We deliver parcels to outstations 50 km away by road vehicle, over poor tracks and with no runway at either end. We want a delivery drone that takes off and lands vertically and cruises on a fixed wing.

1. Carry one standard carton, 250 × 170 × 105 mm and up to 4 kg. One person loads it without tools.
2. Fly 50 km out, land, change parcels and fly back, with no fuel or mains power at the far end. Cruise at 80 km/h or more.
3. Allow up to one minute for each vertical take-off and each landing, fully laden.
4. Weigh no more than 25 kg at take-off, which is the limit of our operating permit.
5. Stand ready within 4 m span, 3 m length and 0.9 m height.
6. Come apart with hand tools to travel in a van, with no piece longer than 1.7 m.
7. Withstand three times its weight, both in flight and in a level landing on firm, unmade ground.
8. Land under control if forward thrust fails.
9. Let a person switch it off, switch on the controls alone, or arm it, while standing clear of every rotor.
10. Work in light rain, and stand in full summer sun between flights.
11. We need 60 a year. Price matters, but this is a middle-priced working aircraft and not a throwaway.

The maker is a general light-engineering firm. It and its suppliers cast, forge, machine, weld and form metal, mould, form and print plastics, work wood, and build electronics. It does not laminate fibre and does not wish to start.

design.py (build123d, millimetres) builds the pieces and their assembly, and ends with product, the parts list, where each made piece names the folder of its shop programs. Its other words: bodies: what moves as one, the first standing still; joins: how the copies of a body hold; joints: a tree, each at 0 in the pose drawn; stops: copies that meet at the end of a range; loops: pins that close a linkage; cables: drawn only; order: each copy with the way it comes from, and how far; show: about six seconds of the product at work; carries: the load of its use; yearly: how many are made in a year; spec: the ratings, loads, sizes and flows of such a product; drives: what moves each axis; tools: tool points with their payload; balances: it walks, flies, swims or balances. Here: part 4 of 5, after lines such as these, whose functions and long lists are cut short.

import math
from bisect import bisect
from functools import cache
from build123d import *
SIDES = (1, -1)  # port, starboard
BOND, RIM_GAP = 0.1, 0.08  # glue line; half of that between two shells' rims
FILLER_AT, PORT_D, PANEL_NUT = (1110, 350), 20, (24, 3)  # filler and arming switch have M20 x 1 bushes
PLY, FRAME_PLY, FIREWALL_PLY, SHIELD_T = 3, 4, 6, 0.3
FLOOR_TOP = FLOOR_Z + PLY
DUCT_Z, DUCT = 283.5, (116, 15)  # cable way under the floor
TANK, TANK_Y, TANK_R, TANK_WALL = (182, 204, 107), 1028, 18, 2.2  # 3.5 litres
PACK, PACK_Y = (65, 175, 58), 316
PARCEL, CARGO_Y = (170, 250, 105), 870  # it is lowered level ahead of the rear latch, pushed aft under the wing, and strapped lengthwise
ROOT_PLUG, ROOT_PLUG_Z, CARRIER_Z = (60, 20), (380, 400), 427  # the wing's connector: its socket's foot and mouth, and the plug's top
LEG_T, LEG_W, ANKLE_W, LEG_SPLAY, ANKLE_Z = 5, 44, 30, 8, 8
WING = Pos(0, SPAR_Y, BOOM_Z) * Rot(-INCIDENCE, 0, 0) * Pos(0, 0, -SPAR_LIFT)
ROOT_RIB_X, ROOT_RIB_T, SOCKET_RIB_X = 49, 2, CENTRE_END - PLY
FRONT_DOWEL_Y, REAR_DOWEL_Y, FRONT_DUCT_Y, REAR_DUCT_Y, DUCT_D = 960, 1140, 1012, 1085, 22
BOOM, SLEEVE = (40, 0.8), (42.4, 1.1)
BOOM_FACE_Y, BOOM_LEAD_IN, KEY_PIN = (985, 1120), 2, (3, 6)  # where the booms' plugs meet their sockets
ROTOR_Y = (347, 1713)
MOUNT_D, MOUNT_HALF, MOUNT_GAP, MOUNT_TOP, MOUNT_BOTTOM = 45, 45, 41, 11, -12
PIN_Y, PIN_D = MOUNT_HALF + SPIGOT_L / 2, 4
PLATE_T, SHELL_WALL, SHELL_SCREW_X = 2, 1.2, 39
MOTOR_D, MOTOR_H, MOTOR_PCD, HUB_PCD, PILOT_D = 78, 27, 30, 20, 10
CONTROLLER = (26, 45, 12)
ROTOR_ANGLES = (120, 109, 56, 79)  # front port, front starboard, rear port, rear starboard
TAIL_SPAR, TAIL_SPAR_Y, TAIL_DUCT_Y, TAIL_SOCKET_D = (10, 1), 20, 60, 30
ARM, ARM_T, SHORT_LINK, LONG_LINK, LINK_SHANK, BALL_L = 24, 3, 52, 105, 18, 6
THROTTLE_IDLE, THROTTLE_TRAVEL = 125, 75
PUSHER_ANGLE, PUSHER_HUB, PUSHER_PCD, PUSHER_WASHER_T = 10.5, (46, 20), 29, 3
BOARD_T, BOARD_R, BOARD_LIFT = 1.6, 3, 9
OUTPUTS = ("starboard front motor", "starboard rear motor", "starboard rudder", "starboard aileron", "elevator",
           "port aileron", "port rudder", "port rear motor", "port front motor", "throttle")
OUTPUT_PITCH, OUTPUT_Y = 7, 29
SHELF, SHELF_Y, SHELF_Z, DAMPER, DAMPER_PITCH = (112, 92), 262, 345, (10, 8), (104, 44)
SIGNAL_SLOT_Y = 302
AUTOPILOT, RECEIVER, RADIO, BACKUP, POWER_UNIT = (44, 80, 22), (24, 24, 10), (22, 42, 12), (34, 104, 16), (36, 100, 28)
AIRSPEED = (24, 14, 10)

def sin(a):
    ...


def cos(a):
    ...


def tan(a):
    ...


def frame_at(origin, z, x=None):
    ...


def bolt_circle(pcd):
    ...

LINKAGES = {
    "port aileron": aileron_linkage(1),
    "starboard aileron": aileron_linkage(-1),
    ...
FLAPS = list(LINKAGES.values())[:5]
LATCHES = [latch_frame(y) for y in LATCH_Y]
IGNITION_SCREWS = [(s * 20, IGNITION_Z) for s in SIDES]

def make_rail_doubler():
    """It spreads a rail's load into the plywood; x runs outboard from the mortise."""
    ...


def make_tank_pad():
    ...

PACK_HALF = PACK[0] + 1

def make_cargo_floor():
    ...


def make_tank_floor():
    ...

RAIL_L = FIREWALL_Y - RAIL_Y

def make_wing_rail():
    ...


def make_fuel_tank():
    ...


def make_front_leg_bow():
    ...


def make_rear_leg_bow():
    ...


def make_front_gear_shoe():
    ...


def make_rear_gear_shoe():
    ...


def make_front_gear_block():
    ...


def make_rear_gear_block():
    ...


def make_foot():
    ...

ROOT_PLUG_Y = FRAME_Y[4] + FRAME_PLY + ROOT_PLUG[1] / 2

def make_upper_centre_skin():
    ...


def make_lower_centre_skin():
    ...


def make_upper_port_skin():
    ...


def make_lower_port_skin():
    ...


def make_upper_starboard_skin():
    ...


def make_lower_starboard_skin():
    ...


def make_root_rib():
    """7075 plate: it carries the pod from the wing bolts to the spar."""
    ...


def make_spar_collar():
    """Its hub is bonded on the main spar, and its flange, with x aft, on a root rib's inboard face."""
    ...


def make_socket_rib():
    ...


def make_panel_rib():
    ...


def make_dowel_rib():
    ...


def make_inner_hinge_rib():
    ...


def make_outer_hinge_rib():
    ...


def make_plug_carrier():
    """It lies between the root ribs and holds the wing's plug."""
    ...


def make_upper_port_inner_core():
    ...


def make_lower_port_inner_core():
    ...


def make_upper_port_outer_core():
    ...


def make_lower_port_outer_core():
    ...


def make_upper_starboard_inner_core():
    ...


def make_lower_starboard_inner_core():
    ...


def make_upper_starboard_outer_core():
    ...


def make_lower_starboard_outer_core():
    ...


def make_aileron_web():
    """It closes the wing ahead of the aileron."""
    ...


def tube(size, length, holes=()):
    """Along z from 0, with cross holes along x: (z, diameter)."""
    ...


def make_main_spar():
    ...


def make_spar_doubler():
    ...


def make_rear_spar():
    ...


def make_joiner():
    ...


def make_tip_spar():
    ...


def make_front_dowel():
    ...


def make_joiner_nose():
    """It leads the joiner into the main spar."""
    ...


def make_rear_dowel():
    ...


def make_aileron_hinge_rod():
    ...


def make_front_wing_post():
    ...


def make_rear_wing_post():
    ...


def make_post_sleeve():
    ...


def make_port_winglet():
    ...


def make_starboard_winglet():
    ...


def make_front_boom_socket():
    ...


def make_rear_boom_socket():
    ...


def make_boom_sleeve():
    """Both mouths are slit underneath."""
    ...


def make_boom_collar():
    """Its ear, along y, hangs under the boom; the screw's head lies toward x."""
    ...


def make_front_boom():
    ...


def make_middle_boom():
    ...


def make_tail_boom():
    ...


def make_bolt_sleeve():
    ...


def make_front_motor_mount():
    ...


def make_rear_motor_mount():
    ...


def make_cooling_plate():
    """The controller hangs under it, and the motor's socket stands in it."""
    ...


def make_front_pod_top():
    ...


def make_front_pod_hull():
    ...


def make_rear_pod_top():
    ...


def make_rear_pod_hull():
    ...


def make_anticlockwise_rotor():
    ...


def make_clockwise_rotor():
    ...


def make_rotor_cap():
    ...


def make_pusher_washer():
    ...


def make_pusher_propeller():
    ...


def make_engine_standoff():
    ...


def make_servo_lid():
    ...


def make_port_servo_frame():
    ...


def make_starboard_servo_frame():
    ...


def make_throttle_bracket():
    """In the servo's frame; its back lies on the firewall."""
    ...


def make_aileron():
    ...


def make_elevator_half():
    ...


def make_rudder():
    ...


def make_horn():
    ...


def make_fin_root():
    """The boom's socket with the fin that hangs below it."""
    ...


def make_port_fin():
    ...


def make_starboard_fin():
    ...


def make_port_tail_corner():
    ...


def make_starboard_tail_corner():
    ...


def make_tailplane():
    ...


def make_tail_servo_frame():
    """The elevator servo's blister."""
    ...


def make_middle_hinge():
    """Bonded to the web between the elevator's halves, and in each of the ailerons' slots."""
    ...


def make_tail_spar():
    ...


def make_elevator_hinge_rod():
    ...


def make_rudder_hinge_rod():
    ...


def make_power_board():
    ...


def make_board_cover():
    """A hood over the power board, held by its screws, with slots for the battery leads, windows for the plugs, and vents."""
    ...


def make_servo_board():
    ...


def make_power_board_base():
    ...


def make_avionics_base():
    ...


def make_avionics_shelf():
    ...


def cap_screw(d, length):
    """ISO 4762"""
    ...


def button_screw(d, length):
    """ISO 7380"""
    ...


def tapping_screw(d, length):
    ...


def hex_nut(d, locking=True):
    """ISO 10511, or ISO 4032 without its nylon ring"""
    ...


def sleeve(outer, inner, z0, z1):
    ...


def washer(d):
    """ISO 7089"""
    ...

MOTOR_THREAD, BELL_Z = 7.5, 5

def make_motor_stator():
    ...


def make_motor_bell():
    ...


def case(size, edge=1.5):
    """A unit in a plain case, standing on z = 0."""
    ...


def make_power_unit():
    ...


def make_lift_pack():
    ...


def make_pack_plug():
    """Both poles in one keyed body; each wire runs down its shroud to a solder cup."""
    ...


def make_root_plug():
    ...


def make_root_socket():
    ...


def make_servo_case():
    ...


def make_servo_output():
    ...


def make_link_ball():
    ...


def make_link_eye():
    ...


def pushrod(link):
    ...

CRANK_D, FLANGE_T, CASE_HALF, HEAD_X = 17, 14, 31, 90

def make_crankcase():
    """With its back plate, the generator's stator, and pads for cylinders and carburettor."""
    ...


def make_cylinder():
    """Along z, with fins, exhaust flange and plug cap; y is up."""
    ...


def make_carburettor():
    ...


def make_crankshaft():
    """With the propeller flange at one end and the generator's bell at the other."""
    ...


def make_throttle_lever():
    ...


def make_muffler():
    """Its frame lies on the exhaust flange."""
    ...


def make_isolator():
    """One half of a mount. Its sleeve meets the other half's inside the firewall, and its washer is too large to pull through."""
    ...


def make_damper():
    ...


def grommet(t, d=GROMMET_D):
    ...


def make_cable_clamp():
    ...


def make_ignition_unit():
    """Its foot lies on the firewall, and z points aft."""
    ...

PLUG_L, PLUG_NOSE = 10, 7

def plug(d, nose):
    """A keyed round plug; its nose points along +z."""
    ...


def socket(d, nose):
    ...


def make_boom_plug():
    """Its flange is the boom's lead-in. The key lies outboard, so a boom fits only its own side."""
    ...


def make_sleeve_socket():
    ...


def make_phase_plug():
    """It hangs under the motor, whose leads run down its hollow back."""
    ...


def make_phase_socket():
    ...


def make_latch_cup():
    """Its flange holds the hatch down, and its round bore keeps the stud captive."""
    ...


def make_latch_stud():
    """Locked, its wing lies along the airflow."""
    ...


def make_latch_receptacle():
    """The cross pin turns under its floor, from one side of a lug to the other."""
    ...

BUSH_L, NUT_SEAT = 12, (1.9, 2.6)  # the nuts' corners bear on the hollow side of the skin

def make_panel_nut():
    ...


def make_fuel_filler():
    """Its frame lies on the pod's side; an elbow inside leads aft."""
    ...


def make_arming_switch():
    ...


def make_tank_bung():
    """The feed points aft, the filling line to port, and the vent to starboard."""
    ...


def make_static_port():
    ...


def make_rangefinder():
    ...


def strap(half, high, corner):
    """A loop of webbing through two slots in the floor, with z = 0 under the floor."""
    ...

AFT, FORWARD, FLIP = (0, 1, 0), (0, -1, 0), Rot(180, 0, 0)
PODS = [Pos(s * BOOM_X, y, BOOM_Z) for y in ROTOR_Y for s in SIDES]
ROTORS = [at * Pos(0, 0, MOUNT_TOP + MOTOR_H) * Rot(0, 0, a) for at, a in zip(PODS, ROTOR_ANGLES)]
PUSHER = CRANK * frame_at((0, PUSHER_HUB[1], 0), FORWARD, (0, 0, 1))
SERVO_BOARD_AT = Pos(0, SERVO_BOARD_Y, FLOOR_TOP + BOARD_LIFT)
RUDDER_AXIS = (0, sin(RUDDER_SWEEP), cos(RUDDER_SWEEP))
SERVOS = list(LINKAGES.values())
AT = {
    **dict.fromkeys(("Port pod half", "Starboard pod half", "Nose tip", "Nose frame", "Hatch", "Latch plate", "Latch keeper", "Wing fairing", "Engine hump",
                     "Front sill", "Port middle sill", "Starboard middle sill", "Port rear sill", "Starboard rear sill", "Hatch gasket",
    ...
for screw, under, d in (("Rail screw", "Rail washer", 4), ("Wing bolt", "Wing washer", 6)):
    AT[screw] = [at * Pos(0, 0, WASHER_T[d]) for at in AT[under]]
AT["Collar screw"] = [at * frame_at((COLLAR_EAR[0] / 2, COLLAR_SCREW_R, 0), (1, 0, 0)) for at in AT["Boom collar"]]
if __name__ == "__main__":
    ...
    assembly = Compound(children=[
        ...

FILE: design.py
        *[at * make_cargo_floor() for at in AT["Cargo floor"]],  # Cargo floor
        *[at * make_tank_floor() for at in AT["Tank floor"]],  # Tank floor
        *[at * make_latch_cup() for at in AT["Latch cup"]],  # Latch cup
        *[at * make_latch_stud() for at in AT["Latch stud"]],  # Latch stud
        *[at * make_latch_receptacle() for at in AT["Latch receptacle"]],  # Latch receptacle
        *[at * make_wing_rail() for at in AT["Wing rail"]],  # Wing rail
        *[at * make_rail_doubler() for at in AT["Rail doubler"]],  # Rail doubler
        *[at * washer(4) for at in AT["Rail washer"]],  # Rail washer
        *[at * button_screw(3, 10) for at in AT["Fairing screw"]],  # Fairing screw
        *[at * sleeve(4, 3, -6, 0) for at in AT["Fairing insert"]],  # Fairing insert
        *[at * make_fuel_tank() for at in AT["Fuel tank"]],  # Fuel tank
        *[at * make_tank_bung() for at in AT["Tank bung"]],  # Tank bung
        *[at * make_tank_pad() for at in AT["Tank pad"]],  # Tank pad
        *[at * strap(TANK[0] / 2, PLY + TANK[2], TANK_R) for at in AT["Tank strap"]],  # Tank strap
        *[at * strap(PACK_HALF, PLY + PACK[2], 4) for at in AT["Pack strap"]],  # Pack strap
        *[at * strap(PARCEL[1] / 2, PLY, 0.5) for at in AT["Cargo strap"]],  # Cargo strap
        *[at * make_fuel_filler() for at in AT["Fuel filler"]],  # Fuel filler
        *[at * make_arming_switch() for at in AT["Arming switch"]],  # Arming switch
        *[at * make_panel_nut() for at in AT["Panel nut"]],  # Panel nut
        *[at * make_rangefinder() for at in AT["Rangefinder"]],  # Rangefinder
        *[at * make_static_port() for at in AT["Static port"]],  # Static port
        *[at * make_front_leg_bow() for at in AT["Front leg bow"]],  # Front leg bow
        *[at * make_front_gear_shoe() for at in AT["Front gear shoe"]],  # Front gear shoe
        *[at * make_front_gear_block() for at in AT["Front gear block"]],  # Front gear block
        *[at * make_rear_leg_bow() for at in AT["Rear leg bow"]],  # Rear leg bow
        *[at * make_rear_gear_shoe() for at in AT["Rear gear shoe"]],  # Rear gear shoe
        *[at * make_rear_gear_block() for at in AT["Rear gear block"]],  # Rear gear block
        *[at * make_foot() for at in AT["Foot"]],  # Foot
        *[at * button_screw(5, 25) for at in AT["Leg screw"]],  # Leg screw
        *[at * sleeve(6, 5, -8, 0) for at in AT["Leg insert"]],  # Leg insert
        *[at * make_upper_centre_skin() for at in AT["Upper centre skin"]],  # Upper centre skin
        *[at * make_lower_centre_skin() for at in AT["Lower centre skin"]],  # Lower centre skin
        *[at * make_upper_port_skin() for at in AT["Upper port skin"]],  # Upper port skin
        *[at * make_lower_port_skin() for at in AT["Lower port skin"]],  # Lower port skin
        *[at * make_upper_starboard_skin() for at in AT["Upper starboard skin"]],  # Upper starboard skin
        *[at * make_lower_starboard_skin() for at in AT["Lower starboard skin"]],  # Lower starboard skin
        *[at * make_upper_port_inner_core() for at in AT["Upper port inner core"]],  # Upper port inner core
        *[at * make_lower_port_inner_core() for at in AT["Lower port inner core"]],  # Lower port inner core
        *[at * make_upper_starboard_inner_core() for at in AT["Upper starboard inner core"]],  # Upper starboard inner core
        *[at * make_lower_starboard_inner_core() for at in AT["Lower starboard inner core"]],  # Lower starboard inner core
        *[at * make_upper_port_outer_core() for at in AT["Upper port outer core"]],  # Upper port outer core
        *[at * make_lower_port_outer_core() for at in AT["Lower port outer core"]],  # Lower port outer core
        *[at * make_upper_starboard_outer_core() for at in AT["Upper starboard outer core"]],  # Upper starboard outer core
        *[at * make_lower_starboard_outer_core() for at in AT["Lower starboard outer core"]],  # Lower starboard outer core
        *[at * make_port_winglet() for at in AT["Port winglet"]],  # Port winglet
        *[at * make_starboard_winglet() for at in AT["Starboard winglet"]],  # Starboard winglet
        *[at * make_port_servo_frame() for at in AT["Port servo frame"]],  # Port servo frame
        *[at * make_starboard_servo_frame() for at in AT["Starboard servo frame"]],  # Starboard servo frame
        *[at * make_root_rib() for at in AT["Root rib"]],  # Root rib
        *[at * make_spar_collar() for at in AT["Spar collar"]],  # Spar collar
        *[at * grommet(ROOT_RIB_T, DUCT_D) for at in AT["Rib grommet"]],  # Rib grommet
        *[at * make_plug_carrier() for at in AT["Plug carrier"]],  # Plug carrier
        *[at * make_root_plug() for at in AT["Root plug"]],  # Root plug
        *[at * make_root_socket() for at in AT["Root socket"]],  # Root socket
        *[at * make_socket_rib() for at in AT["Socket rib"]],  # Socket rib
        *[at * make_panel_rib() for at in AT["Panel rib"]],  # Panel rib
        *[at * make_dowel_rib() for at in AT["Dowel rib"]],  # Dowel rib
        *[at * make_inner_hinge_rib() for at in AT["Inner hinge rib"]],  # Inner hinge rib
        *[at * make_outer_hinge_rib() for at in AT["Outer hinge rib"]],  # Outer hinge rib
        *[at * make_aileron_web() for at in AT["Aileron web"]],  # Aileron web
        *[at * make_main_spar() for at in AT["Main spar"]],  # Main spar
        *[at * make_spar_doubler() for at in AT["Spar doubler"]],  # Spar doubler
        *[at * make_rear_spar() for at in AT["Rear spar"]],  # Rear spar
        *[at * make_joiner() for at in AT["Joiner"]],  # Joiner
        *[at * make_joiner_nose() for at in AT["Joiner nose"]],  # Joiner nose
        *[at * make_tip_spar() for at in AT["Tip spar"]],  # Tip spar
        *[at * make_front_dowel() for at in AT["Front dowel"]],  # Front dowel
        *[at * make_rear_dowel() for at in AT["Rear dowel"]],  # Rear dowel
        *[at * make_front_wing_post() for at in AT["Front wing post"]],  # Front wing post
        *[at * make_rear_wing_post() for at in AT["Rear wing post"]],  # Rear wing post
        *[at * make_post_sleeve() for at in AT["Post sleeve"]],  # Post sleeve
        *[at * washer(6) for at in AT["Wing washer"]],  # Wing washer
        *[at * button_screw(4, 16) for at in AT["Lock screw"]],  # Lock screw
        *[at * plug(DUCT_D - 2 * BOND, 14) for at in AT["Wing plug"]],  # Wing plug
        *[at * socket(DUCT_D - 2 * BOND, 14) for at in AT["Wing socket"]],  # Wing socket
        *[at * make_front_boom_socket() for at in AT["Front boom socket"]],  # Front boom socket
        *[at * make_rear_boom_socket() for at in AT["Rear boom socket"]],  # Rear boom socket
        *[at * make_boom_sleeve() for at in AT["Boom sleeve"]],  # Boom sleeve
        *[at * make_boom_collar() for at in AT["Boom collar"]],  # Boom collar
        *[at * cap_screw(4, 25) for at in AT["Collar screw"]],  # Collar screw
        *[at * make_front_boom() for at in AT["Front boom"]],  # Front boom
        *[at * make_middle_boom() for at in AT["Middle boom"]],  # Middle boom
        *[at * make_tail_boom() for at in AT["Tail boom"]],  # Tail boom
        *[at * make_boom_plug() for at in AT["Boom plug"]],  # Boom plug
        *[at * make_sleeve_socket() for at in AT["Sleeve socket"]],  # Sleeve socket
        *[at * tube(KEY_PIN[:1], KEY_PIN[1]) for at in AT["Key pin"]],  # Key pin
        *[at * plug(BOOM[0] - 2 * (BOOM[1] + BOND), 22) for at in AT["Tail plug"]],  # Tail plug
        *[at * socket(TAIL_SOCKET_D, 22) for at in AT["Tail socket"]],  # Tail socket
        *[at * tube((PIN_D,), BOOM[0]) for at in AT["Boom pin"]],  # Boom pin
        *[at * make_front_motor_mount() for at in AT["Front motor mount"]],  # Front motor mount
        *[at * make_front_pod_top() for at in AT["Front pod top"]],  # Front pod top
        *[at * make_front_pod_hull() for at in AT["Front pod hull"]],  # Front pod hull
        *[at * make_rear_motor_mount() for at in AT["Rear motor mount"]],  # Rear motor mount
        *[at * make_rear_pod_top() for at in AT["Rear pod top"]],  # Rear pod top
        *[at * make_rear_pod_hull() for at in AT["Rear pod hull"]],  # Rear pod hull
        *[at * make_cooling_plate() for at in AT["Cooling plate"]],  # Cooling plate
        *[at * case(CONTROLLER) for at in AT["Speed controller"]],  # Speed controller
        *[at * make_phase_plug() for at in AT["Phase plug"]],  # Phase plug
        *[at * make_phase_socket() for at in AT["Phase socket"]],  # Phase socket
        *[at * button_screw(3, 16) for at in AT["Plate screw"]],  # Plate screw
        *[at * tapping_screw(2.9, 13) for at in AT["Shell screw"]],  # Shell screw
        *[at * make_motor_stator() for at in AT["Motor stator"]],  # Motor stator
        *[at * cap_screw(4, 10) for at in AT["Motor screw"]],  # Motor screw
        *[at * make_motor_bell() for at in AT["Motor bell"]],  # Motor bell
        *[at * make_anticlockwise_rotor() for at in AT["Anticlockwise rotor"]],  # Anticlockwise rotor
        *[at * make_clockwise_rotor() for at in AT["Clockwise rotor"]],  # Clockwise rotor
        *[at * make_rotor_cap() for at in AT["Rotor cap"]],  # Rotor cap
        *[at * button_screw(3, 16) for at in AT["Rotor screw"]],  # Rotor screw
        *[at * make_fin_root() for at in AT["Fin root"]],  # Fin root
        *[at * make_port_fin() for at in AT["Port fin"]],  # Port fin
        *[at * make_starboard_fin() for at in AT["Starboard fin"]],  # Starboard fin
        *[at * make_port_tail_corner() for at in AT["Port tail corner"]],  # Port tail corner
        *[at * make_starboard_tail_corner() for at in AT["Starboard tail corner"]],  # Starboard tail corner
        *[at * make_bolt_sleeve() for at in AT["Bolt sleeve"]],  # Bolt sleeve
        *[at * cap_screw(4, 55) for at in AT["Tail bolt"]],  # Tail bolt
        *[at * hex_nut(4) for at in AT["Tail nut"]],  # Tail nut
        *[at * make_tailplane() for at in AT["Tailplane"]],  # Tailplane
        *[at * make_tail_servo_frame() for at in AT["Tail servo frame"]],  # Tail servo frame
        *[at * make_middle_hinge() for at in AT["Middle hinge"]],  # Middle hinge
        *[at * make_tail_spar() for at in AT["Tail spar"]],  # Tail spar
        *[at * make_aileron() for at in AT["Aileron"]],  # Aileron
        *[at * make_aileron_hinge_rod() for at in AT["Aileron hinge rod"]],  # Aileron hinge rod
        *[at * make_elevator_half() for at in AT["Elevator half"]],  # Elevator half
        *[at * make_elevator_hinge_rod() for at in AT["Elevator hinge rod"]],  # Elevator hinge rod
        *[at * make_rudder() for at in AT["Rudder"]],  # Rudder
        *[at * make_rudder_hinge_rod() for at in AT["Rudder hinge rod"]],  # Rudder hinge rod
        *[at * make_horn() for at in AT["Horn"]],  # Horn
        *[at * make_servo_lid() for at in AT["Servo lid"]],  # Servo lid
        *[at * tapping_screw(2.2, 6.5) for at in AT["Lid screw"]],  # Lid screw
        *[at * make_servo_case() for at in AT["Servo case"]],  # Servo case
        *[at * make_servo_output() for at in AT["Servo output"]],  # Servo output
        *[at * tapping_screw(2.9, 9.5) for at in AT["Servo screw"]],  # Servo screw
        *[at * make_link_ball() for at in AT["Link ball"]],  # Link ball
        *[at * make_link_eye() for at in AT["Link eye"]],  # Link eye
        *[at * hex_nut(3, locking=False) for at in AT["Link nut"]],  # Link nut
        *[at * pushrod(SHORT_LINK) for at in AT["Short pushrod"]],  # Short pushrod
        *[at * pushrod(LONG_LINK) for at in AT["Long pushrod"]],  # Long pushrod
        *[at * button_screw(3, 10) for at in AT["Arm screw"]],  # Arm screw
        *[at * button_screw(3, 14) for at in AT["Horn screw"]],  # Horn screw
        *[at * hex_nut(3) for at in AT["Horn nut"]],  # Horn nut
        *[at * make_crankcase() for at in AT["Crankcase"]],  # Crankcase
        *[at * make_carburettor() for at in AT["Carburettor"]],  # Carburettor
        *[at * make_cylinder() for at in AT["Cylinder"]],  # Cylinder
        *[at * make_crankshaft() for at in AT["Crankshaft"]],  # Crankshaft
        *[at * make_muffler() for at in AT["Muffler"]],  # Muffler
        *[at * make_throttle_lever() for at in AT["Throttle lever"]],  # Throttle lever
        *[at * make_throttle_bracket() for at in AT["Throttle bracket"]],  # Throttle bracket
        *[at * tapping_screw(2.9, 13) for at in AT["Bracket screw"]],  # Bracket screw
        *[at * make_engine_standoff() for at in AT["Engine standoff"]],  # Engine standoff
        *[at * make_isolator() for at in AT["Isolator"]],  # Isolator
        *[at * cap_screw(5, 16) for at in AT["Engine screw"]],  # Engine screw
        *[at * grommet(FIREWALL_PLY) for at in AT["Grommet"]],  # Grommet
        *[at * grommet(FRAME_PLY) for at in AT["Frame grommet"]],  # Frame grommet
        *[at * make_cable_clamp() for at in AT["Cable clamp"]],  # Cable clamp
        *[at * make_ignition_unit() for at in AT["Ignition unit"]],  # Ignition unit
        *[at * button_screw(4, 12) for at in AT["Ignition screw"]],  # Ignition screw
        *[at * make_pusher_propeller() for at in AT["Pusher propeller"]],  # Pusher propeller
        *[at * make_pusher_washer() for at in AT["Pusher washer"]],  # Pusher washer
        *[at * cap_screw(5, 35) for at in AT["Pusher screw"]],  # Pusher screw
        *[at * make_power_board_base() for at in AT["Power board base"]],  # Power board base
        *[at * make_avionics_base() for at in AT["Avionics base"]],  # Avionics base
        *[at * make_power_board() for at in AT["Power board"]],  # Power board
        *[at * make_board_cover() for at in AT["Board cover"]],  # Board cover
        *[at * make_servo_board() for at in AT["Servo board"]],  # Servo board
        *[at * tapping_screw(2.9, 9.5) for at in AT["Board screw"]],  # Board screw
        *[at * make_damper() for at in AT["Damper"]],  # Damper
        *[at * sleeve(4, 3, -4, 0) for at in AT["Damper insert"]],  # Damper insert
        *[at * make_avionics_shelf() for at in AT["Avionics shelf"]],  # Avionics shelf
        *[at * button_screw(3, 6) for at in AT["Shelf screw"]],  # Shelf screw
        *[at * case(AUTOPILOT) for at in AT["Autopilot"]],  # Autopilot
        *[at * case(RECEIVER) for at in AT["Satellite receiver"]],  # Satellite receiver
        *[at * case(RADIO) for at in AT["Radio"]],  # Radio
        *[at * case(AIRSPEED) for at in AT["Airspeed sensor"]],  # Airspeed sensor
        *[at * make_lift_pack() for at in AT["Lift pack"]],  # Lift pack
        *[at * make_pack_plug() for at in AT["Pack plug"]],  # Pack plug
        *[at * case(BACKUP) for at in AT["Backup pack"]],  # Backup pack
        *[at * make_power_unit() for at in AT["Power unit"]],  # Power unit
        *[at * cap_screw(4, 16) for at in AT["Rail screw"]],  # Rail screw
        *[at * button_screw(5, 25) for at in AT["Firewall screw"]],  # Firewall screw
        *[at * cap_screw(6, 25) for at in AT["Wing bolt"]],  # Wing bolt
    ])


# ================================================================ The product
YELLOW, BLACK = "#f5c400 paint", "black paint"
SIDE_NAMES = ("port", "starboard")
ROTOR_NAMES = [f"{end} {side} rotor" for end in ("front", "rear") for side in SIDE_NAMES]
KEEL_STRAPS = ("Nose keel strap", "Pack keel strap", "Bay keel strap", "Tank keel strap")
SILLS = ("Front sill", "Port middle sill", "Port rear sill", "Starboard middle sill", "Starboard rear sill")
ROTOR_COPIES = ("Clockwise rotor-1", "Anticlockwise rotor-1", "Anticlockwise rotor-2", "Clockwise rotor-2")


def each(*names):
    return [f"{name}-{k + 1}" for name in names for k in range(len(AT[name]))]


def share(name, k, parts):
    """The k-th of so many equal runs of a piece's copies."""
    count = len(AT[name]) // parts
    return each(name)[k * count:(k + 1) * count]


def made(material, finish, *names, **words):
    return {name: {"folder": name.lower().replace(" ", "_"), "material": material, "finish": finish, **words} for name in names}


def bought(name, finish, grams, **words):
    return {"bought": name, "finish": finish, "grams": grams, **words}


def thread(d, at, depth, male=False):
    """A thread that runs down -z from at."""
    pitch = {3: 0.5, 4: 0.7, 5: 0.8, 6: 1, PORT_D: 1}[d]
    return {"male": male, "d": d, "pitch": pitch, "from": list(at.position), "to": list((at * Pos(0, 0, -depth)).position)}


MOTOR = "brushless outrunner motor 78 x 27, 170 rpm/V, 44.4 V, 2.5 kW peak, two shielded ball bearings, Hall index sensor"
SERVO_UNIT = "digital servo 40 x 20 x 26, 6 to 8.4 V, 2.5 N m at 7.4 V, metal gears 300:1, two ball bearings, magnetic sensor, sealed"
PETROL_ENGINE = "two-cylinder two-stroke petrol engine 60 cm3, 3.5 kW, with mufflers, carburettor, Hall sensor and 350 W starter motor-generator"
BALL_LINK = "ball link M3 with brass ball"
LATCH = "sealed quarter-turn latch 22 mm with captive wing-head stud, spring and detent"
LEVER_THREAD, BUSH_THREAD = [thread(3, Pos(0, ARM, ARM_T / 2), ARM_T)], [thread(PORT_D, Location(), BUSH_L, True)]

pieces = {
    **made("ASA", YELLOW, "Port pod half", "Starboard pod half", "Hatch", "Upper centre skin", "Lower centre skin", "Upper port skin", "Lower port skin",
           "Upper starboard skin", "Lower starboard skin", "Tailplane", "Aileron", "Elevator half", "Rudder"),
    **made("PA12", YELLOW, "Nose tip", "Wing fairing", "Engine hump", "Front gear shoe", "Rear gear shoe", "Port winglet", "Starboard winglet", "Front boom socket",
           "Rear boom socket", "Front pod top", "Front pod hull", "Rear pod top", "Rear pod hull", "Fin root", "Port fin", "Starboard fin", "Port tail corner",
           "Starboard tail corner", "Tail servo frame", "Middle hinge", "Horn"),
    **made("PA12", BLACK, "Latch plate", "Foot", "Servo lid"),
    **made("PA12", "grey plastic", "Nose frame", "Latch keeper", "Front gear block", "Rear gear block", "Front wing post", "Rear wing post", "Port servo frame", "Starboard servo frame",
           "Throttle bracket", "Power board base", "Board cover", "Avionics base", "Joiner nose", *KEEL_STRAPS, *SILLS),
    **made("foam", "grey foam", "Tank pad", *[name for name in AT if name.endswith(" core")]),
    **made("stainless steel 304", "stainless steel", "Fire shield", "Heat shield", "Shield spacer"),
    **made("plywood", "plywood", "Avionics frame", "Gear frame", "Bay frame", "Wing frame", "Tank frame", "Front hatch rib", "Rear hatch rib", "Front floor", "Cargo floor",
           "Tank floor", "Avionics shelf", "Plug carrier", "Socket rib", "Panel rib", "Dowel rib", "Inner hinge rib", "Outer hinge rib", "Aileron web"),
    **made("plywood", YELLOW, "Firewall"),
    **made("aluminium 6061-T6", BLACK, "Rotor cap"),
    **made("aluminium 6061-T6", YELLOW, "Boom collar"),
    **made("aluminium 7075-T6", BLACK, "Front leg bow", "Rear leg bow", "Front boom", "Middle boom", "Tail boom"),
    **made("aluminium 7075-T6", "aluminium", "Main spar", "Spar doubler", "Rear spar", "Joiner", "Tip spar", "Front dowel", "Rear dowel", "Tail spar", "Boom sleeve",
           "Front motor mount", "Rear motor mount", "Wing rail", "Rail doubler", "Root rib"),
    **made("aluminium 6061-T6", "aluminium", "Bolt sleeve", "Post sleeve", "Spar collar", "Engine standoff", "Cooling plate", "Pusher washer", "Aileron hinge rod", "Elevator hinge rod", "Rudder hinge rod"),
    **made("HDPE", "white plastic", "Fuel tank"),
    **made("FR4", "green plastic", "Power board", "Servo board"),
    "Motor stator": bought(MOTOR, "copper", 230, material="aluminium", threads=[thread(4, Pos(x, y, 0) * FLIP, MOTOR_THREAD) for x, y in bolt_circle(MOTOR_PCD)]),
    "Motor bell": bought(MOTOR, BLACK, 150, material="aluminium", threads=[thread(3, Pos(x, y, MOTOR_H), 7) for x, y in bolt_circle(HUB_PCD)]),
    "Speed controller": bought("potted brushless speed controller 12S, 80 A, opto-isolated, which brakes the rotor and holds it on the motor's index", "black plastic", 45),
    **{f"Phase {half}": bought(f"keyed floating blind-mate {half}, 3 x 60 A and 3 signal contacts", "black plastic", 4) for half in ("plug", "socket")},
    **{f"{hand} rotor": bought(f"balanced carbon propeller 22 x 10 inch, {hand.lower()}, hub for four M3", "black plastic", 55) for hand in ("Anticlockwise", "Clockwise")},
    "Pusher propeller": bought("balanced beech pusher propeller 21 x 12 inch, hub for four M5", "beech", 115, material="beech"),
    "Servo case": bought(SERVO_UNIT, "black plastic", 50),
    "Servo output": bought(SERVO_UNIT, BLACK, 5, material="aluminium", threads=LEVER_THREAD),
    "Link ball": bought(BALL_LINK, "brass", 0.8, material="brass"),
    "Link eye": bought(BALL_LINK, "black plastic", 0.5, material="PA6-GF30", threads=[thread(3, frame_at((LINK_SHANK, 0, 0), (1, 0, 0)), 9)]),
    "Crankcase": bought(PETROL_ENGINE, "aluminium", 620, material="aluminium"),
    "Cylinder": bought(PETROL_ENGINE, "aluminium", 310, material="aluminium"),
    "Carburettor": bought(PETROL_ENGINE, "aluminium", 110, material="aluminium"),
    "Crankshaft": bought(PETROL_ENGINE, "aluminium", 560, material="steel", threads=[thread(5, frame_at((x, 0, z), AFT), FLANGE_T) for x, z in bolt_circle(PUSHER_PCD)]),
    "Muffler": bought(PETROL_ENGINE, "aluminium", 95, material="aluminium"),
    "Throttle lever": bought(PETROL_ENGINE, "brass", 6, material="brass", threads=LEVER_THREAD),
    "Ignition unit": bought("twin capacitor-discharge ignition 8 V, 0.6 A", "aluminium", 120, material="aluminium",
                            threads=[thread(4, Pos(x, 0, 0) * FLIP, 8) for x, _ in IGNITION_SCREWS]),
    "Isolator": bought("half of a through-bolted silicone mount 20 mm, 200 C, with bonded M5 sleeve and snubbing washer", "red rubber", 6, material="silicone"),
    "Hatch gasket": bought("soft self-adhesive foam tape 4 x 2, 1600 long", "black foam", 2.5, material="foam"),
    "Frame gasket": bought("soft self-adhesive foam tape 4 x 2, 210 long", "black foam", 0.3, material="foam"),
    "Rib grommet": bought("grommet for a 22 mm hole in a 2 mm panel", "black rubber", 1, material="rubber NBR"),
    "Grommet": bought("grommet for a 14 mm hole in a 6 mm panel", "black rubber", 1.2, material="rubber NBR"),
    "Frame grommet": bought("grommet for a 14 mm hole in a 4 mm panel", "black rubber", 1, material="rubber NBR"),
    "Cable clamp": bought("cable clamp 10 mm with adhesive foot", "black plastic", 1, material="PA6"),
    "Damper": bought("vibration mount 10 x 8, M3 stud and M3 hole, silicone", "black rubber", 2, threads=[thread(3, Pos(0, 0, 0), 4, True), thread(3, Pos(0, 0, DAMPER[1]), 4)]),
    "Latch cup": bought(LATCH, BLACK, 4, material="aluminium"),
    "Latch stud": bought(LATCH, "aluminium", 5, material="aluminium"),
    "Latch receptacle": bought("bond-in receptacle 22 mm for a quarter-turn stud", "aluminium", 5, material="aluminium"),
    "Root plug": bought("keyed floating blind-mate plug, 8 x 60 A and 27 signal contacts", "black plastic", 32),
    "Root socket": bought("keyed floating blind-mate socket, 8 x 60 A and 27 signal contacts", "black plastic", 30),
    "Boom plug": bought("keyed floating blind-mate plug, 2 x 60 A and 9 signal contacts", "black plastic", 14),
    "Sleeve socket": bought("keyed floating blind-mate socket, 2 x 60 A and 9 signal contacts", "black plastic", 16),
    "Tail plug": bought("keyed blind-mate plug, 6 x 5 A", "black plastic", 8),
    "Tail socket": bought("keyed blind-mate socket, 6 x 5 A", "black plastic", 8),
    "Wing plug": bought("keyed blind-mate plug, 3 x 5 A", "black plastic", 5),
    "Wing socket": bought("keyed blind-mate socket, 3 x 5 A", "black plastic", 5),
    "Fuel filler": bought("self-closing fuel filler valve for petrol, 3 mm hose", "aluminium", 12, material="aluminium", threads=BUSH_THREAD),
    "Panel nut": bought("panel nut M20 x 1", "brass", 4, material="brass", threads=[thread(PORT_D, FLIP, PANEL_NUT[1])]),
    "Tank bung": bought("tank bung 25 mm for petrol, with feed and filling barbs, clunk filter and roll-over vent valve", "black rubber", 25, material="rubber NBR"),
    "Arming switch": bought("sealed key switch 20 mm, three poles, off - on - armed, 60 V 3 A", "aluminium", 20, threads=BUSH_THREAD),
    "Lift pack": bought("lithium-polymer battery 12S 44.4 V 5 Ah 25C, with protection board, 150 A fuse and thermistor", "blue plastic", 1400),
    "Backup pack": bought("lithium-polymer battery 2S 7.4 V 2.2 Ah, with protection board and thermistor", "blue plastic", 120),
    "Pack plug": bought("keyed two-pole anti-spark battery plug, 150 A", "black plastic", 20, material="PA6"),
    "Power unit": bought("generator power unit 350 W with its own cooler and fan: starter drive with opto-isolated input, 8.4 V 5 A (25 A surge), a 50.4 V and two 8.4 V chargers", "aluminium", 255, material="aluminium"),
    "Autopilot": bought("autopilot 5 V 2.5 W, with two power inputs, two inertial sensors, barometer and 14 outputs", "dark grey plastic", 75),
    "Satellite receiver": bought("satellite receiver with compass and patch antenna, 5 V 0.4 W", "black plastic", 15),
    "Radio": bought("telemetry radio with built-in antenna, 5 V 2 W", "black plastic", 20),
    "Airspeed sensor": bought("air data sensor 5 V, for pitot and static pressure", "black plastic", 5),
    "Static port": bought("flush static port 6 mm with hose barb", YELLOW, 0.5, material="aluminium"),
    "Rangefinder": bought("laser rangefinder 50 m, 5 V 0.5 W", "black plastic", 11),
    **{name: bought("hook-and-loop strap 20 mm", "black fabric", grams, material="webbing", flexible=True) for name, grams in (("Tank strap", 12), ("Pack strap", 9), ("Cargo strap", 14))},
    **{name: {"bought": size} for size, names in {
        "ISO4762 M4x10": ["Motor screw"], "ISO4762 M4x16": ["Rail screw"], "ISO4762 M4x25": ["Collar screw"], "ISO4762 M4x55": ["Tail bolt"], "ISO4762 M5x16": ["Engine screw"],
        "ISO4762 M5x35": ["Pusher screw"], "ISO4762 M6x25": ["Wing bolt"], "ISO7380 M3x6": ["Shelf screw"], "ISO7380 M3x10": ["Arm screw", "Fairing screw"],
        "ISO7380 M3x14": ["Horn screw"], "ISO7380 M3x16": ["Plate screw"], "ISO7380 M3x20": ["Shield screw"], "ISO7380 M4x12": ["Ignition screw"], "ISO7380 M4x16": ["Lock screw"],
        "TAPPING 2.9x9.5": ["Servo screw", "Board screw"], "TAPPING 2.9x13": ["Bracket screw", "Shell screw"],
        "ISO7089 M4": ["Rail washer"], "ISO7089 M6": ["Wing washer"], "ISO10511 M3": ["Horn nut", "Shield nut"], "ISO10511 M4": ["Tail nut"],
        "ISO7380 M5x25": ["Firewall screw"], "INSERT M3x4": ["Damper insert"], "INSERT M3x6": ["Fairing insert"], "INSERT M5x8": ["Leg insert"], "ISO2338 4x40": ["Boom pin"],
        "ISO4032 M3": ["Link nut"], "ISO2338 3x6": ["Key pin"], "ROD M3x32": ["Short pushrod"], "ROD M3x85": ["Long pushrod"]}.items() for name in names},
    **{name: {"bought": size, "finish": "blackened steel"} for name, size in (("Rotor screw", "ISO7380 M3x16"), ("Leg screw", "ISO7380 M5x25"), ("Lid screw", "TAPPING 2.2x6.5"))},
}

# ---- What moves
SURFACE_COPIES = (["Aileron-1"], ["Aileron-2"], each("Elevator half"), ["Rudder-1"], ["Rudder-2"])
PUSHRODS = ("Short pushrod-1", "Short pushrod-2", "Short pushrod-3", "Long pushrod-1", "Long pushrod-2", "Short pushrod-4")
bodies = {"airframe": ["Port pod half-1"], "hatch": each("Hatch", "Latch plate", "Front hatch rib", "Rear hatch rib", "Latch cup"),
          "pusher": each("Crankshaft", "Pusher propeller", "Pusher washer", "Pusher screw")}
joints, loops, drives, stops = [], [], [], []


def hinge(name, on, at, travel=None, **words):
    """The body of that name turns about the z of at."""
    joints.append({"name": name, "type": "hinge", "on": on, "moves": name, "at": list(at.position), "axis": list(Plane(at).z_dir), **({"range": list(travel)} if travel else {}), **words})


for k, name in enumerate(ROTOR_NAMES):
    bodies[name] = [f"Motor bell-{k + 1}", ROTOR_COPIES[k], f"Rotor cap-{k + 1}", *share("Rotor screw", k, 4)]
    hinge(name, "airframe", ROTORS[k] * (FLIP if ROTOR_COPIES[k].startswith("Clockwise") else Location()))
    drives.append({"joint": name, "by": [f"Motor stator-{k + 1}", f"Motor bell-{k + 1}"], "rated": 1.8, "peak": 3.3, "speed": 6200 * 6})
hinge("pusher", "airframe", PUSHER * FLIP)
drives.append({"joint": "pusher", "by": ["Crankcase-1", "Crankshaft-1"], "rated": 3.5, "peak": 5, "speed": 8000 * 6})
for k, (name, link) in enumerate(LINKAGES.items()):
    n, servo, pushrod_name = k + 1, f"{name} servo", f"{name} pushrod"
    balls, eyes = share("Link ball", k, 6), share("Link eye", k, 6)
    bodies[servo] = [f"Servo output-{n}", balls[0], f"Arm screw-{n}"]
    bodies[pushrod_name] = [*eyes, PUSHRODS[k], *share("Link nut", k, 6)]
    bodies[name] = [balls[1], *([*SURFACE_COPIES[k], f"Horn-{n}", f"Horn screw-{n}", f"Horn nut-{n}"] if link in FLAPS else ["Throttle lever-1", "Arm screw-7"])]
    way = Plane(link.axis).z_dir
    hinge(servo, "airframe", frame_at(link.shaft.position, way), link.travel)
    hinge(pushrod_name, servo, frame_at(link.eyes[0].position, way))
    hinge(name, "airframe", link.axis)
    loops.append({"between": [pushrod_name, name], "at": list(link.eyes[1].position), "axis": list(way)})
    drives.append({"joint": servo, "by": [f"Servo case-{n}", f"Servo output-{n}"], "rated": 1.5, "peak": 2.5, "speed": 400})
joints.append({"name": "hatch", "type": "slide", "on": "airframe", "moves": "hatch", "at": list(LATCHES[1].position), "axis": [0, 0, 1], "range": [0, 150],
               "comes_out": True, "holds_by": "hand", "after": {"front latch": 90, "rear latch": 90}})
for n, name in enumerate(("front latch", "rear latch"), 1):
    bodies[name] = [f"Latch stud-{n}"]
    hinge(name, "hatch", LATCHES[n - 1], (0, 90), holds_by=[f"Latch cup-{n}", f"Latch stud-{n}"])
    stops += [{"joint": name, "at": a, "between": [f"Latch receptacle-{n}", f"Latch stud-{n}"]} for a in (0, 90)]

# ---- What is joined. Shells, frames and tubes are bonded with epoxy or methacrylate; the dowels and the tail's connectors cure plugged in, so that they line up.
joins = []


def join(how, these, those):
    listed = lambda names: [names] if isinstance(names, str) else names
    joins.extend([a, b, how] for a in listed(these) for b in listed(those))


HALVES, FRAMES = each("Port pod half", "Starboard pod half"), each("Avionics frame", "Gear frame", "Bay frame", "Wing frame", "Tank frame", "Firewall")
CENTRE_SKINS, CENTRE_RIBS = each("Upper centre skin", "Lower centre skin"), ("Root rib", "Socket rib")
PANEL_RIBS = ("Panel rib", "Dowel rib", "Inner hinge rib", "Outer hinge rib")
AILERON_BRACKETS = [each("Middle hinge")[1:3], each("Middle hinge")[3:]]
join("glue", *HALVES)
join("glue", HALVES, FRAMES + each("Nose tip", "Nose frame", "Front gear block", "Rear gear block", "Front gear shoe", "Rear gear shoe", "Front sill", *KEEL_STRAPS))
join("glue", "Hatch gasket-1", each(*SILLS))
join("glue", "Frame gasket-1", "Wing frame-1")
for strap_copy, frames in zip(each(*KEEL_STRAPS), (FRAMES[0], *FRAMES[2:5])):
    join("glue", strap_copy, frames)
join("glue", HALVES[0], "Rangefinder-1")
join("glue", "Front floor-1", FRAMES[:3] + each("Power board base", "Avionics base", "Airspeed sensor", "Power unit") + ["Backup pack-1"])
join("glue", "Cargo floor-1", FRAMES[2:5])
join("glue", "Wing frame-1", share("Rail doubler", 0, 2))
join("glue", "Tank frame-1", ["Root socket-1", *share("Tank pad", 0, 2)])
join("glue", "Firewall-1", ["Fire shield-1", *share("Rail doubler", 1, 2), *share("Tank pad", 1, 2)])
for k, frame in enumerate(FRAMES[2:4]):
    join("glue", frame, share("Cable clamp", k, 2))
join("glue", "Front gear block-1", "Gear frame-1")
join("glue", "Rear gear block-1", ["Firewall-1", "Tank floor-1"])
join("glue", "Tank floor-1", FRAMES[4:])
join("glue", *each("Backup pack"))
join("glue", "Avionics shelf-1", each("Autopilot", "Radio"))
join("glue", "Autopilot-1", each("Satellite receiver"))
join("tie", each("Pack strap"), each("Front floor", "Lift pack"))
join("tie", each("Tank strap"), each("Tank floor", "Fuel tank"))
join("tie", each("Cargo strap"), "Cargo floor-1")
for pack, pack_plug in zip(each("Lift pack"), each("Pack plug")):
    join("press", pack, pack_plug)  # sprung contacts that a hand pulls out
join("press", "Tank bung-1", "Fuel tank-1")
join("press", "Avionics base-1", each("Damper insert"))
join("glue", "Hatch-1", each("Latch plate", "Front hatch rib", "Rear hatch rib", "Latch cup"))
join("glue", "Latch keeper-1", ["Wing frame-1", "Latch receptacle-2"])
join("glue", "Nose frame-1", "Latch receptacle-1")
join("glue", "Wing fairing-1", "Engine hump-1")
for k, shell in enumerate(each("Wing fairing", "Engine hump")):
    join("press", shell, share("Fairing insert", k, 2))
join("glue", *CENTRE_SKINS)
join("glue", CENTRE_SKINS, each(*CENTRE_RIBS, "Front wing post", "Rear wing post"))
join("glue", each("Main spar", "Rear spar"), each(*CENTRE_RIBS))
join("glue", "Main spar-1", "Spar doubler-1")
join("glue", "Plug carrier-1", each("Root rib", "Root plug"))
join("glue", "Tailplane-1", [*each("Tail spar", "Tail servo frame"), "Middle hinge-1"])
join("glue", "Elevator hinge rod-1", "Middle hinge-1")
for k, copies in enumerate(SURFACE_COPIES):
    join("glue", f"Horn-{k + 1}", copies)
for k, (side, end) in enumerate(zip(SIDE_NAMES, ("Front", "Rear"))):
    of = lambda *names: [f"{name}-{k + 1}" for name in names]
    own = lambda *names: [f"{name.format(side).capitalize()}-1" for name in names]
    join("glue", HALVES[k], own("{} middle sill", "{} rear sill") + of("Static port"))
    join("glue", f"{end} leg bow-1", share("Foot", k, 2))
    join("press", f"{end} gear block-1", share("Leg insert", k, 2))
    join("glue", of("Root rib"), of("Front wing post", "Rear wing post"))
    join("glue", of("Spar collar"), ["Main spar-1", *of("Root rib")])
    for pair in zip(of("Front wing post", "Rear wing post"), each("Post sleeve")[k::2]):
        join("glue", *pair)
    join("glue", of("Front boom socket", "Rear boom socket"), of("Boom sleeve", "Socket rib"))
    join("glue", *of("Front boom socket", "Rear boom socket"))
    join("glue", "Main spar-1", of("Front boom socket"))
    join("glue", of("Boom sleeve"), each("Sleeve socket")[k::2] + each("Key pin")[k + 4::2])
    join("clamp", of("Boom sleeve"), each("Boom collar")[k::2])
    join("glue", *of("Rear boom socket", "Wing socket"))
    skins = own("upper {} skin", "lower {} skin")
    join("glue", *skins)
    join("glue", skins, of(*PANEL_RIBS, "Aileron web") + own("{} winglet"))
    inner, outer = [own("upper {} %s core" % bay, "lower {} %s core" % bay) for bay in ("inner", "outer")]
    for cores, shells, others in ((inner, CENTRE_SKINS, ["Main spar-1", *of(*CENTRE_RIBS)]), (outer, skins, of("Joiner", "Tip spar", "Dowel rib", "Aileron web"))):
        join("glue", *cores)
        join("glue", cores, others)
        for core, shell in zip(cores, shells):
            join("glue", core, shell)
    join("glue", [skins[1], outer[1]], own("{} servo frame"))
    join("glue", of("Joiner"), of(*PANEL_RIBS[:2], "Tip spar", "Joiner nose"))
    join("glue", of("Aileron web", "Aileron hinge rod"), AILERON_BRACKETS[k])
    join("glue", of("Front dowel", "Rear dowel"), of("Panel rib", "Dowel rib"))
    join("glue", of("Aileron hinge rod"), of("Inner hinge rib", "Outer hinge rib"))
    join("glue", *of("Panel rib", "Wing plug"))
    for boom, mount, boom_plug, pin in zip(of("Front boom", "Middle boom", "Tail boom"), of("Front motor mount", "Rear motor mount", "Rear motor mount"),
                                           each("Boom plug", "Tail plug")[k::2], each("Boom pin")[k::2]):
        join("glue", boom, [mount, boom_plug])
        join("glue", mount, pin)
    for boom, pin in zip(of("Front boom", "Middle boom"), each("Key pin")[k::2]):
        join("glue", boom, pin)
    join("glue", *of("Tail boom", "Bolt sleeve"))
    join("glue", of("Fin root"), own("{} fin") + of("Tail socket", "Rudder hinge rod"))
    join("glue", own("{} tail corner"), own("{} fin") + of("Rudder hinge rod") + each("Tailplane", "Tail spar", "Elevator hinge rod"))
for n in range(1, len(PODS) + 1):
    join("glue", f"Cooling plate-{n}", [f"Speed controller-{n}", f"Phase socket-{n}"])
    join("glue", f"Motor stator-{n}", f"Phase plug-{n}")


# ---- Order of assembly
TOP, BELOW, PORT, STARBOARD = (0, 0, 1), (0, 0, -1), (1, 0, 0), (-1, 0, 0)

def put(copies, way=None, travel=60):
    step = {"put": [copies] if isinstance(copies, str) else list(copies)}
    return step if way is None else {**step, "from": list(way), "travel": travel}


def fit(copies, travel=30):
    """Copies that go in along their own z, such as screws."""
    name, number = copies[0].rsplit("-", 1)
    return put(copies, Plane(AT[name][int(number) - 1]).z_dir, travel)


def group(name, *parts):
    return {"group": name, "steps": list(parts)}


def threaded(name):
    return {"put": each(name), "in_place": "threaded"}


def pushrod_steps(k):
    """The pushrod is set to length aside, and screwed to arm and horn."""
    link, n = SERVOS[k], k + 1
    balls, eyes, along = share("Link ball", k, 6), share("Link eye", k, 6), Plane(link.eyes[0]).x_dir
    return [group(f"pushrod {n}", put(PUSHRODS[k]), *[put(copies, along * -s, 15) for s, nut, eye, ball in zip(SIDES, share("Link nut", k, 6), eyes, balls)
                                                           for copies in ([nut], [eye, ball])]),
            put(f"@pushrod {n}", Plane(link.eyes[0]).z_dir, 10), fit([f"Arm screw-{n}"], 12),
            *([fit([f"Horn screw-{n}"], 18), fit([f"Horn nut-{n}"], 10)] if link in FLAPS else [fit(["Arm screw-7"], 12)])]


def servo_steps(k):
    """A servo is screwed to its lid, and the lid into its seat."""
    n, out = k + 1, -Plane(SERVOS[k].lid).z_dir
    return [group(f"servo {n}", put(f"Servo lid-{n}"), put([f"Servo case-{n}", f"Servo output-{n}"], -out, 40), fit(share("Servo screw", k, 6), 12)),
            put(f"@servo {n}", out, 40), fit(share("Lid screw", k, 5), 12), *pushrod_steps(k)]


def motor_steps(k):
    """The controller's socket meets the motor's plug as the plate goes on."""
    n, shell = k + 1, f"{'Front' if k < 2 else 'Rear'} pod {{}}-{k % 2 + 1}"
    return [put(shell.format("top"), TOP), group(f"motor {n}", put([f"Motor stator-{n}", f"Motor bell-{n}"]), put(f"Phase plug-{n}", BELOW)),
            put(f"@motor {n}", TOP), fit(share("Motor screw", k, 4), 40),
            group(f"controller {n}", put(f"Cooling plate-{n}"), put(f"Speed controller-{n}", BELOW), put(f"Phase socket-{n}", TOP)), put(f"@controller {n}", BELOW),
            put(shell.format("hull"), BELOW), fit(share("Plate screw", k, 4)), fit(share("Shell screw", k, 4))]


def from_inside(name, n, travel=30):
    return put(f"{name}-{n}", -Plane(AT[name][n - 1]).z_dir, travel)


order = [
    group("skeleton", put("Cargo floor-1"), put("Wing frame-1", FORWARD, 300), put("Tank frame-1", AFT), fit(each("Frame grommet"), 10), put("Tank floor-1", AFT), put("Firewall-1", AFT),
          put("Fire shield-1", AFT), *[fit(share("Rail doubler", k, 2)) for k in range(2)], put("Root socket-1", AFT), put(each("Tank pad"), TOP, 120),
          put("Bay frame-1", FORWARD), put("Front floor-1", FORWARD, 400), put("Gear frame-1", FORWARD, 250), put("Avionics frame-1", FORWARD, 80),
          put(each("Cable clamp")[::2], PORT), put(each("Cable clamp")[1::2], STARBOARD), *[put(copy, BELOW) for copy in each(*KEEL_STRAPS)]),
    put("Port pod half-1"), from_inside("Rangefinder", 1), from_inside("Static port", 1), fit(["Fuel filler-1"]), fit(["Panel nut-1"]),
    group("nose", put("Nose frame-1"), put("Front sill-1", TOP)), *[put(copy, STARBOARD, 200) for copy in ("Nose tip-1", "@nose", *each(*SILLS[1:3]))], put("@skeleton", STARBOARD, 300)]
for k, end in enumerate(("Front", "Rear")):
    inserts = share("Leg insert", k, 2)
    order += [group(f"{end} block", put(f"{end} gear block-1"), *[put(pair, -Plane(AT["Leg insert"][4 * k + 2 * j]).z_dir, 20) for j, pair in enumerate((inserts[:2], inserts[2:]))]),
              put(f"@{end} block", STARBOARD, 200)]
order += [group("starboard half", put("Starboard pod half-1"), fit(["Arming switch-1"]), fit(["Panel nut-2"]), from_inside("Static port", 2),
                *[put(copy, PORT, 120) for copy in each(*SILLS[3:])]), put("@starboard half", STARBOARD, 200),
          put("Latch keeper-1", FORWARD), *[fit([copy]) for copy in each("Latch receptacle")]]
for k, end in enumerate(("Front", "Rear")):
    screws = share("Leg screw", k, 2)
    order += [put(f"{end} gear shoe-1", BELOW), put(f"{end} leg bow-1", BELOW), fit(screws[:2]), fit(screws[2:]),
              *[put(foot, (s * sin(LEG_SPLAY), 0, -cos(LEG_SPLAY)), 20) for s, foot in zip(SIDES, share("Foot", k, 2))]]
order += [
    fit(each("Grommet"), 10), *[fit(share("Isolator", k, 2), 10) for k in range(2)], fit(each("Engine standoff")), fit(each("Firewall screw")),
    fit(each("Shield spacer")), put(each("Heat shield"), AFT), fit(each("Shield screw")), fit(each("Shield nut"), 10),
    put("Ignition unit-1", AFT), fit(each("Ignition screw")),
    group("throttle servo", put("Throttle bracket-1"), put(["Servo case-6", "Servo output-6"], PORT), fit(share("Servo screw", 5, 6), 12)),
    put("@throttle servo", TOP), fit(each("Bracket screw")),
    group("tank", put("Fuel tank-1"), put("Tank bung-1", TOP)), put("@tank", TOP, 200), threaded("Tank strap"),
    {"put": each("Wing rail"), "path": [[0, -RAIL_L - 10, 0], [0, 0, 120]]}, fit(each("Rail washer")), fit(each("Rail screw")),
    put("Power board base-1", TOP, 200), put("Power board-1", TOP, 200), put("Board cover-1", TOP, 200),
    group("avionics base", put("Avionics base-1"), fit(each("Damper insert"))), put("Airspeed sensor-1", TOP, 200), put("@avionics base", TOP, 200),
    put("Servo board-1", TOP, 200), fit(each("Board screw")), fit(each("Damper")), {"put": ["Avionics shelf-1"], "path": [[0, 0, 3], [0, 55, 0], [0, 0, 200]]}, fit(each("Shelf screw")),
    put(each("Autopilot", "Radio"), TOP, 200), put(each("Satellite receiver"), TOP, 200),
    *[{"put": [copy], "path": [[0, 0, 45], [-s * 30, 0, 0], [0, 0, 200]]} for s, copy in ((1, "Power unit-1"), (-1, "Backup pack-1"), (-1, "Backup pack-2"))],
]
WING_UP = Plane(WING).z_dir


def lay_cores(side, bay):
    return [put(f"Lower {side} {bay} core-1", -WING_UP), put(f"Upper {side} {bay} core-1", WING_UP)]


wing = [put("Main spar-1"), put("Spar doubler-1", PORT, 830), *[put(f"{name}-{k + 1}", way, 600) for name in ("Spar collar", *CENTRE_RIBS) for k, way in enumerate((PORT, STARBOARD))], put("Rear spar-1", PORT, 1100),
        *[fit(share("Rib grommet", k, 2), 10) for k in range(2)], put(each("Front wing post", "Rear wing post"), TOP), put(each("Post sleeve"), TOP), put("Plug carrier-1", BELOW),
        *[step for side in SIDE_NAMES for step in lay_cores(side, "inner")], put("Lower centre skin-1", -WING_UP), put("Upper centre skin-1", WING_UP), put("Root plug-1", BELOW)]
booms, panels, fins = [], [], []
for k, (side, out) in enumerate(zip(SIDE_NAMES, (PORT, STARBOARD))):
    n, Side = k + 1, side.capitalize()
    wing += [group(f"{side} socket", put(f"Boom sleeve-{n}"), put(f"Sleeve socket-{n}", FORWARD, 120), put(f"Sleeve socket-{n + 2}", AFT, 190),
                   put([f"Key pin-{n + 4}", f"Key pin-{n + 6}"], out, 20), put(f"Front boom socket-{n}", FORWARD, 190), put(f"Rear boom socket-{n}", AFT, 230),
                   put(f"Wing socket-{n}", out, 20), put(f"Boom collar-{n}", FORWARD, 20), put(f"Boom collar-{n + 2}", AFT, 20)),
             put(f"@{side} socket", out, 100)]
    booms += [group(f"{side} front boom", put(f"Front motor mount-{n}"), put(f"Front boom-{n}", AFT), put(f"Boom pin-{n}", out), put(f"Boom plug-{n}", AFT),
                    put(f"Key pin-{n}", out, 20), *motor_steps(k)),
              put(f"@{side} front boom", FORWARD, 120),
              group(f"{side} rear boom", put(f"Rear motor mount-{n}"), put(f"Middle boom-{n}", FORWARD), put(f"Tail boom-{n}", AFT), put(f"Bolt sleeve-{n}", out),
                    put([f"Boom pin-{n + 2}", f"Boom pin-{n + 4}"], out), put(f"Boom plug-{n + 2}", FORWARD), put(f"Key pin-{n + 2}", out, 20), put(f"Tail plug-{n}", AFT),
                    *motor_steps(k + 2)),
              put(f"@{side} rear boom", AFT, 190)]
    panels += [group(f"{side} panel", put(f"Joiner-{n}"), put(f"Joiner nose-{n}", -Vector(out)), *[put(f"{name}-{n}", out, 600) for name in PANEL_RIBS[:2]], put(f"Tip spar-{n}", out, 100),
                     put([f"Front dowel-{n}", f"Rear dowel-{n}"], -Vector(out), 120), put(f"Wing plug-{n}", -Vector(out)), *lay_cores(side, "outer"),
                     group(f"{side} lower skin", put(f"Lower {side} skin-1"), put(f"{Side} servo frame-1", WING_UP)), put(f"@{side} lower skin", -WING_UP),
                     put([f"{name}-{n}" for name in PANEL_RIBS[2:]], WING_UP), put(f"Aileron web-{n}", WING_UP), put(AILERON_BRACKETS[k], WING_UP),
                     group(f"{side} aileron", put(f"Aileron-{n}"), put(f"Horn-{n}", BELOW)), put(f"@{side} aileron", AFT, 80), fit([f"Aileron hinge rod-{n}"], 650),
                     put(f"Upper {side} skin-1", WING_UP), put(f"{Side} winglet-1", out), *servo_steps(k)),
               put(f"@{side} panel", out, 280), fit([f"Lock screw-{n}"]), fit(each("Collar screw")[k::2], 20)]
    fins += [group(f"{side} fin", put(f"Fin root-{n}"), put(f"Tail socket-{n}", FORWARD, 130), put(f"{Side} fin-1", RUDDER_AXIS), put(f"Rudder hinge rod-{n}", RUDDER_AXIS),
                   group(f"{side} rudder", put(f"Rudder-{n}"), put(f"Horn-{n + 3}", -Vector(out))), put(f"@{side} rudder", RUDDER_AXIS, 280), *servo_steps(k + 3))]
tail = [put("Tailplane-1"), put("Tail spar-1", PORT, 1030), put("Tail servo frame-1", BELOW), put("Middle hinge-1", AFT), put("Elevator hinge rod-1", PORT, 600),
        put("Elevator half-1", PORT, 520), put("Elevator half-2", STARBOARD, 520), put("Horn-3", BELOW), put("Port tail corner-1", PORT), put("Starboard tail corner-1", STARBOARD),
        *servo_steps(2), *fins, *[put(f"@{side} fin", -Vector(RUDDER_AXIS)) for side in SIDE_NAMES]]
order += [
    group("centre wing", *wing), put("@centre wing", TOP, 100), fit(each("Wing washer")), fit(each("Wing bolt")),
    put(each("Crankcase", "Cylinder", "Carburettor", "Crankshaft", "Muffler", "Throttle lever"), AFT, 120), fit(each("Engine screw"), 18), *pushrod_steps(5),
    group("fairing", put("Wing fairing-1"), put("Engine hump-1", AFT), *[fit(share("Fairing insert", k, 2), 10) for k in range(2)]), put("@fairing", TOP),
    *[fit(share("Fairing screw", k, 2), 15) for k in range(2)],
    *booms, *panels, group("tail", *tail), put("@tail", AFT, 140),
    *[fit([f"{name}-{n}"], travel) for n in (1, 2) for name, travel in (("Tail bolt", 60), ("Tail nut", 15))],
    put(each("Lift pack"), TOP, 200), threaded("Pack strap"), threaded("Cargo strap"), fit(each("Pack plug")),
    put(ROTOR_COPIES, TOP), put(each("Rotor cap"), TOP), fit(each("Rotor screw")),
    put("Pusher propeller-1", AFT), put("Pusher washer-1", AFT), fit(each("Pusher screw"), 40),
    group("hatch", put("Hatch-1"), put(each("Front hatch rib", "Rear hatch rib"), BELOW, 120), put("Latch plate-1", TOP)),
    put("Hatch gasket-1", TOP, 150), put("Frame gasket-1", TOP, 60), put("@hatch", TOP, 100),
    *[{**fit([f"Latch cup-{n}", f"Latch stud-{n}"]), "turn": {"at": list(at.position), "axis": list(Plane(at).z_dir), "angle": 90}} for n, at in enumerate(LATCHES, 1)],
]

spin = lambda turns: {name: 360 * turns for name in ROTOR_NAMES}
steer = lambda roll, pitch, yaw: {"port aileron servo": roll, "starboard aileron servo": -roll, "elevator servo": pitch, "port rudder servo": yaw, "starboard rudder servo": -yaw}
show = [
    {"move": {**spin(1), **steer(20, 25, 25), "pusher": 180}, "seconds": 1},
    {"move": {**spin(4), **steer(-20, -25, -25), "pusher": 720}, "seconds": 1.5, "steady": True},
    {"move": {**spin(7), **steer(0, 0, 0), "pusher": 1800, "throttle servo": THROTTLE_TRAVEL}, "seconds": 1.5, "steady": True},
    {"move": {**{name: 360 * 8 + (90 - a) * (-1 if copy.startswith("Clockwise") else 1) for name, a, copy in zip(ROTOR_NAMES, ROTOR_ANGLES, ROTOR_COPIES)},
              **steer(12, -10, 8), "pusher": 2880}, "seconds": 1, "steady": True},
    {"move": {**steer(0, 0, 0), "pusher": 3960, "throttle servo": 45}, "seconds": 1, "steady": True},
]

# ---- Cables and hoses
# Lift rail: two 12-cell packs side by side, 44.4 V, 120 A in hover and 235 A for seconds. Each pack has its own fuse, keyed 150 A plug and 8 AWG pair, and gives
#   half of that. The power board switches and measures the rail; from there a 12 AWG pair (30 A, 59 A peak) runs through the wing's and the boom's plugs to
#   each 80 A speed controller, and three phases and the index sensor's lead through a plug to its motor. The rotors are braked and parked electrically.
# Generator: three phases from the engine to the power unit, which starts the engine, charges the lift rail at 5 A through a 10 A fuse on the power board,
#   charges both backup packs, and gives 8.4 V, 5 A (25 A surge) to the servo board.
# Servo rail: 8 V from the power unit or from the first backup pack, each through a 15 A fuse and diodes, and then through the master transistor. A three-core
#   22 AWG lead, with a 3 A fuse of its own, runs to each of the six servos, which hold their own position sensors.
# Avionics: 5 V, 1.6 A to each of the autopilot's two inputs, from two fused 2 A regulators. One hangs on the power unit, and the other on the second backup
#   pack, which feeds nothing else. The autopilot feeds the receivers, radios, air data sensor and rangefinder.
# Stop: the key switch. Off, it cuts everything. On, it feeds avionics and servos. Only when armed does it close the lift rail's main switch, which feeds the
#   speed controllers and the starter, and feed their opto-couplers and the ignition (8 V, 0.6 A); the autopilot reads that line.
#   The ignition also has a fuse of its own, and a transistor that opens when the autopilot's enable signal drops.
BATTERY_WIRE, MOTOR_WIRE, PHASE_WIRE, LEAD, LOOM = 6.5, 4.4, 3.2, 2.4, 4
POLES = {"+": "red rubber", "-": "black rubber"}
cables = []


def cable(d, finish, *corners):
    """It runs straight between these corners, and bends round each at a little over three diameters."""
    points = [c.position if isinstance(c, Location) else Vector(c) for c in corners]
    ways = [(b - a).normalized() for a, b in zip(points, points[1:])]
    run = [(points[0], ways[0])]
    for corner, before, after in zip(points[1:], ways, ways[1:]):
        reach = max(3.25 * d * tan(before.get_angle(after) / 2), 0.5)
        run += [(corner - before * reach, before), (corner + after * reach, after)]
    run.append((points[-1], ways[-1]))
    cables.append({"d": d, "finish": finish, **({"cores": 3} if finish.startswith("orange") else {}), "through": [["airframe", [round(v, 2) for v in p], [round(v, 4) for v in way]] for p, way in run]})


def mirrored(s, *corners):
    return [(s * x, y, z) for x, y, z in corners]


def header(at, place, *then):
    """Up from a plug on a board, to the height of the next corner."""
    x, y, z = (at * Pos(*place, BOARD_T + 8)).position
    return [(x, y, z), (x, y, then[0][2]), *then]


def down_the_boom(mount, x, far, z, *runs):
    """From a boom's plug to a motor, in waves that let the controller be drawn out. runs: distance from the motor, and height above the boom's axis."""
    waves = [(x + (-1) ** k * 10 * (0 < k < 6), 420 - 50 * k, z) for k in range(7)]
    return [mount * Pos(p) for p in ((x, far, z), *waves, *[(x, u, w) for u, w in runs])]


def under_floor(name, lane, top):
    """From its header under the floor, and up behind the cargo bay."""
    x = (OUTPUTS.index(name) - (len(OUTPUTS) - 1) / 2) * OUTPUT_PITCH
    return [*header(SERVO_BOARD_AT, (x, OUTPUT_Y), (x, SIGNAL_SLOT_Y, 328)), (x, SIGNAL_SLOT_Y, SIGNAL_Z), (x, 330, SIGNAL_Z), (lane, 410, SIGNAL_Z),
            (lane, SIGNAL_RISER_Y, SIGNAL_Z), (lane, SIGNAL_RISER_Y, top)]


def into_wing(lane, y, z, rear):
    """Out of the wing's plug: upward for the front duct, aft under the spar for the rear one."""
    return [(lane, ROOT_PLUG_Y + (ROOT_PLUG[1] - 1) / 2, z), (lane, y, z)] if rear else [(lane, y, CARRIER_Z)]


def signal_lead(name, lane, *then):
    cable(LEAD, "orange rubber", *under_floor(name, lane, ROOT_PLUG_Z[0]))
    cable(LEAD, "orange rubber", *into_wing(lane, then[0][1], OVER_TANK + 5.5, "front" not in name), (lane, *then[0][1:]), *then)


RISER_Y, SIGNAL_RISER_Y, POWER_Z, SIGNAL_Z, OVER_TANK = ROOT_PLUG_Y + 3.5, ROOT_PLUG_Y - 3, DUCT_Z - 2.5, DUCT_Z + 4.5, FLOOR_TOP + TANK[2] + 5.5
SOCKET_BACK = (BOOM_FACE_Y[0] + PLUG_L + 2, BOOM_FACE_Y[1] - PLUG_L - 2)
PLUG_BACK = (BOOM_FACE_Y[0] - ROTOR_Y[0] - PLUG_L, ROTOR_Y[1] - BOOM_FACE_Y[1] - PLUG_L)  # from the motor
UNDER_PIN, OVER_PIN = [(105, -9), (80, -3.6), (38, -3.6)], [(105, 9), (80, 4.6), (57, 4.6), (46, 2.5), (38, 2.5)]
CONTROLLER_TOP = MOUNT_BOTTOM - PLATE_T
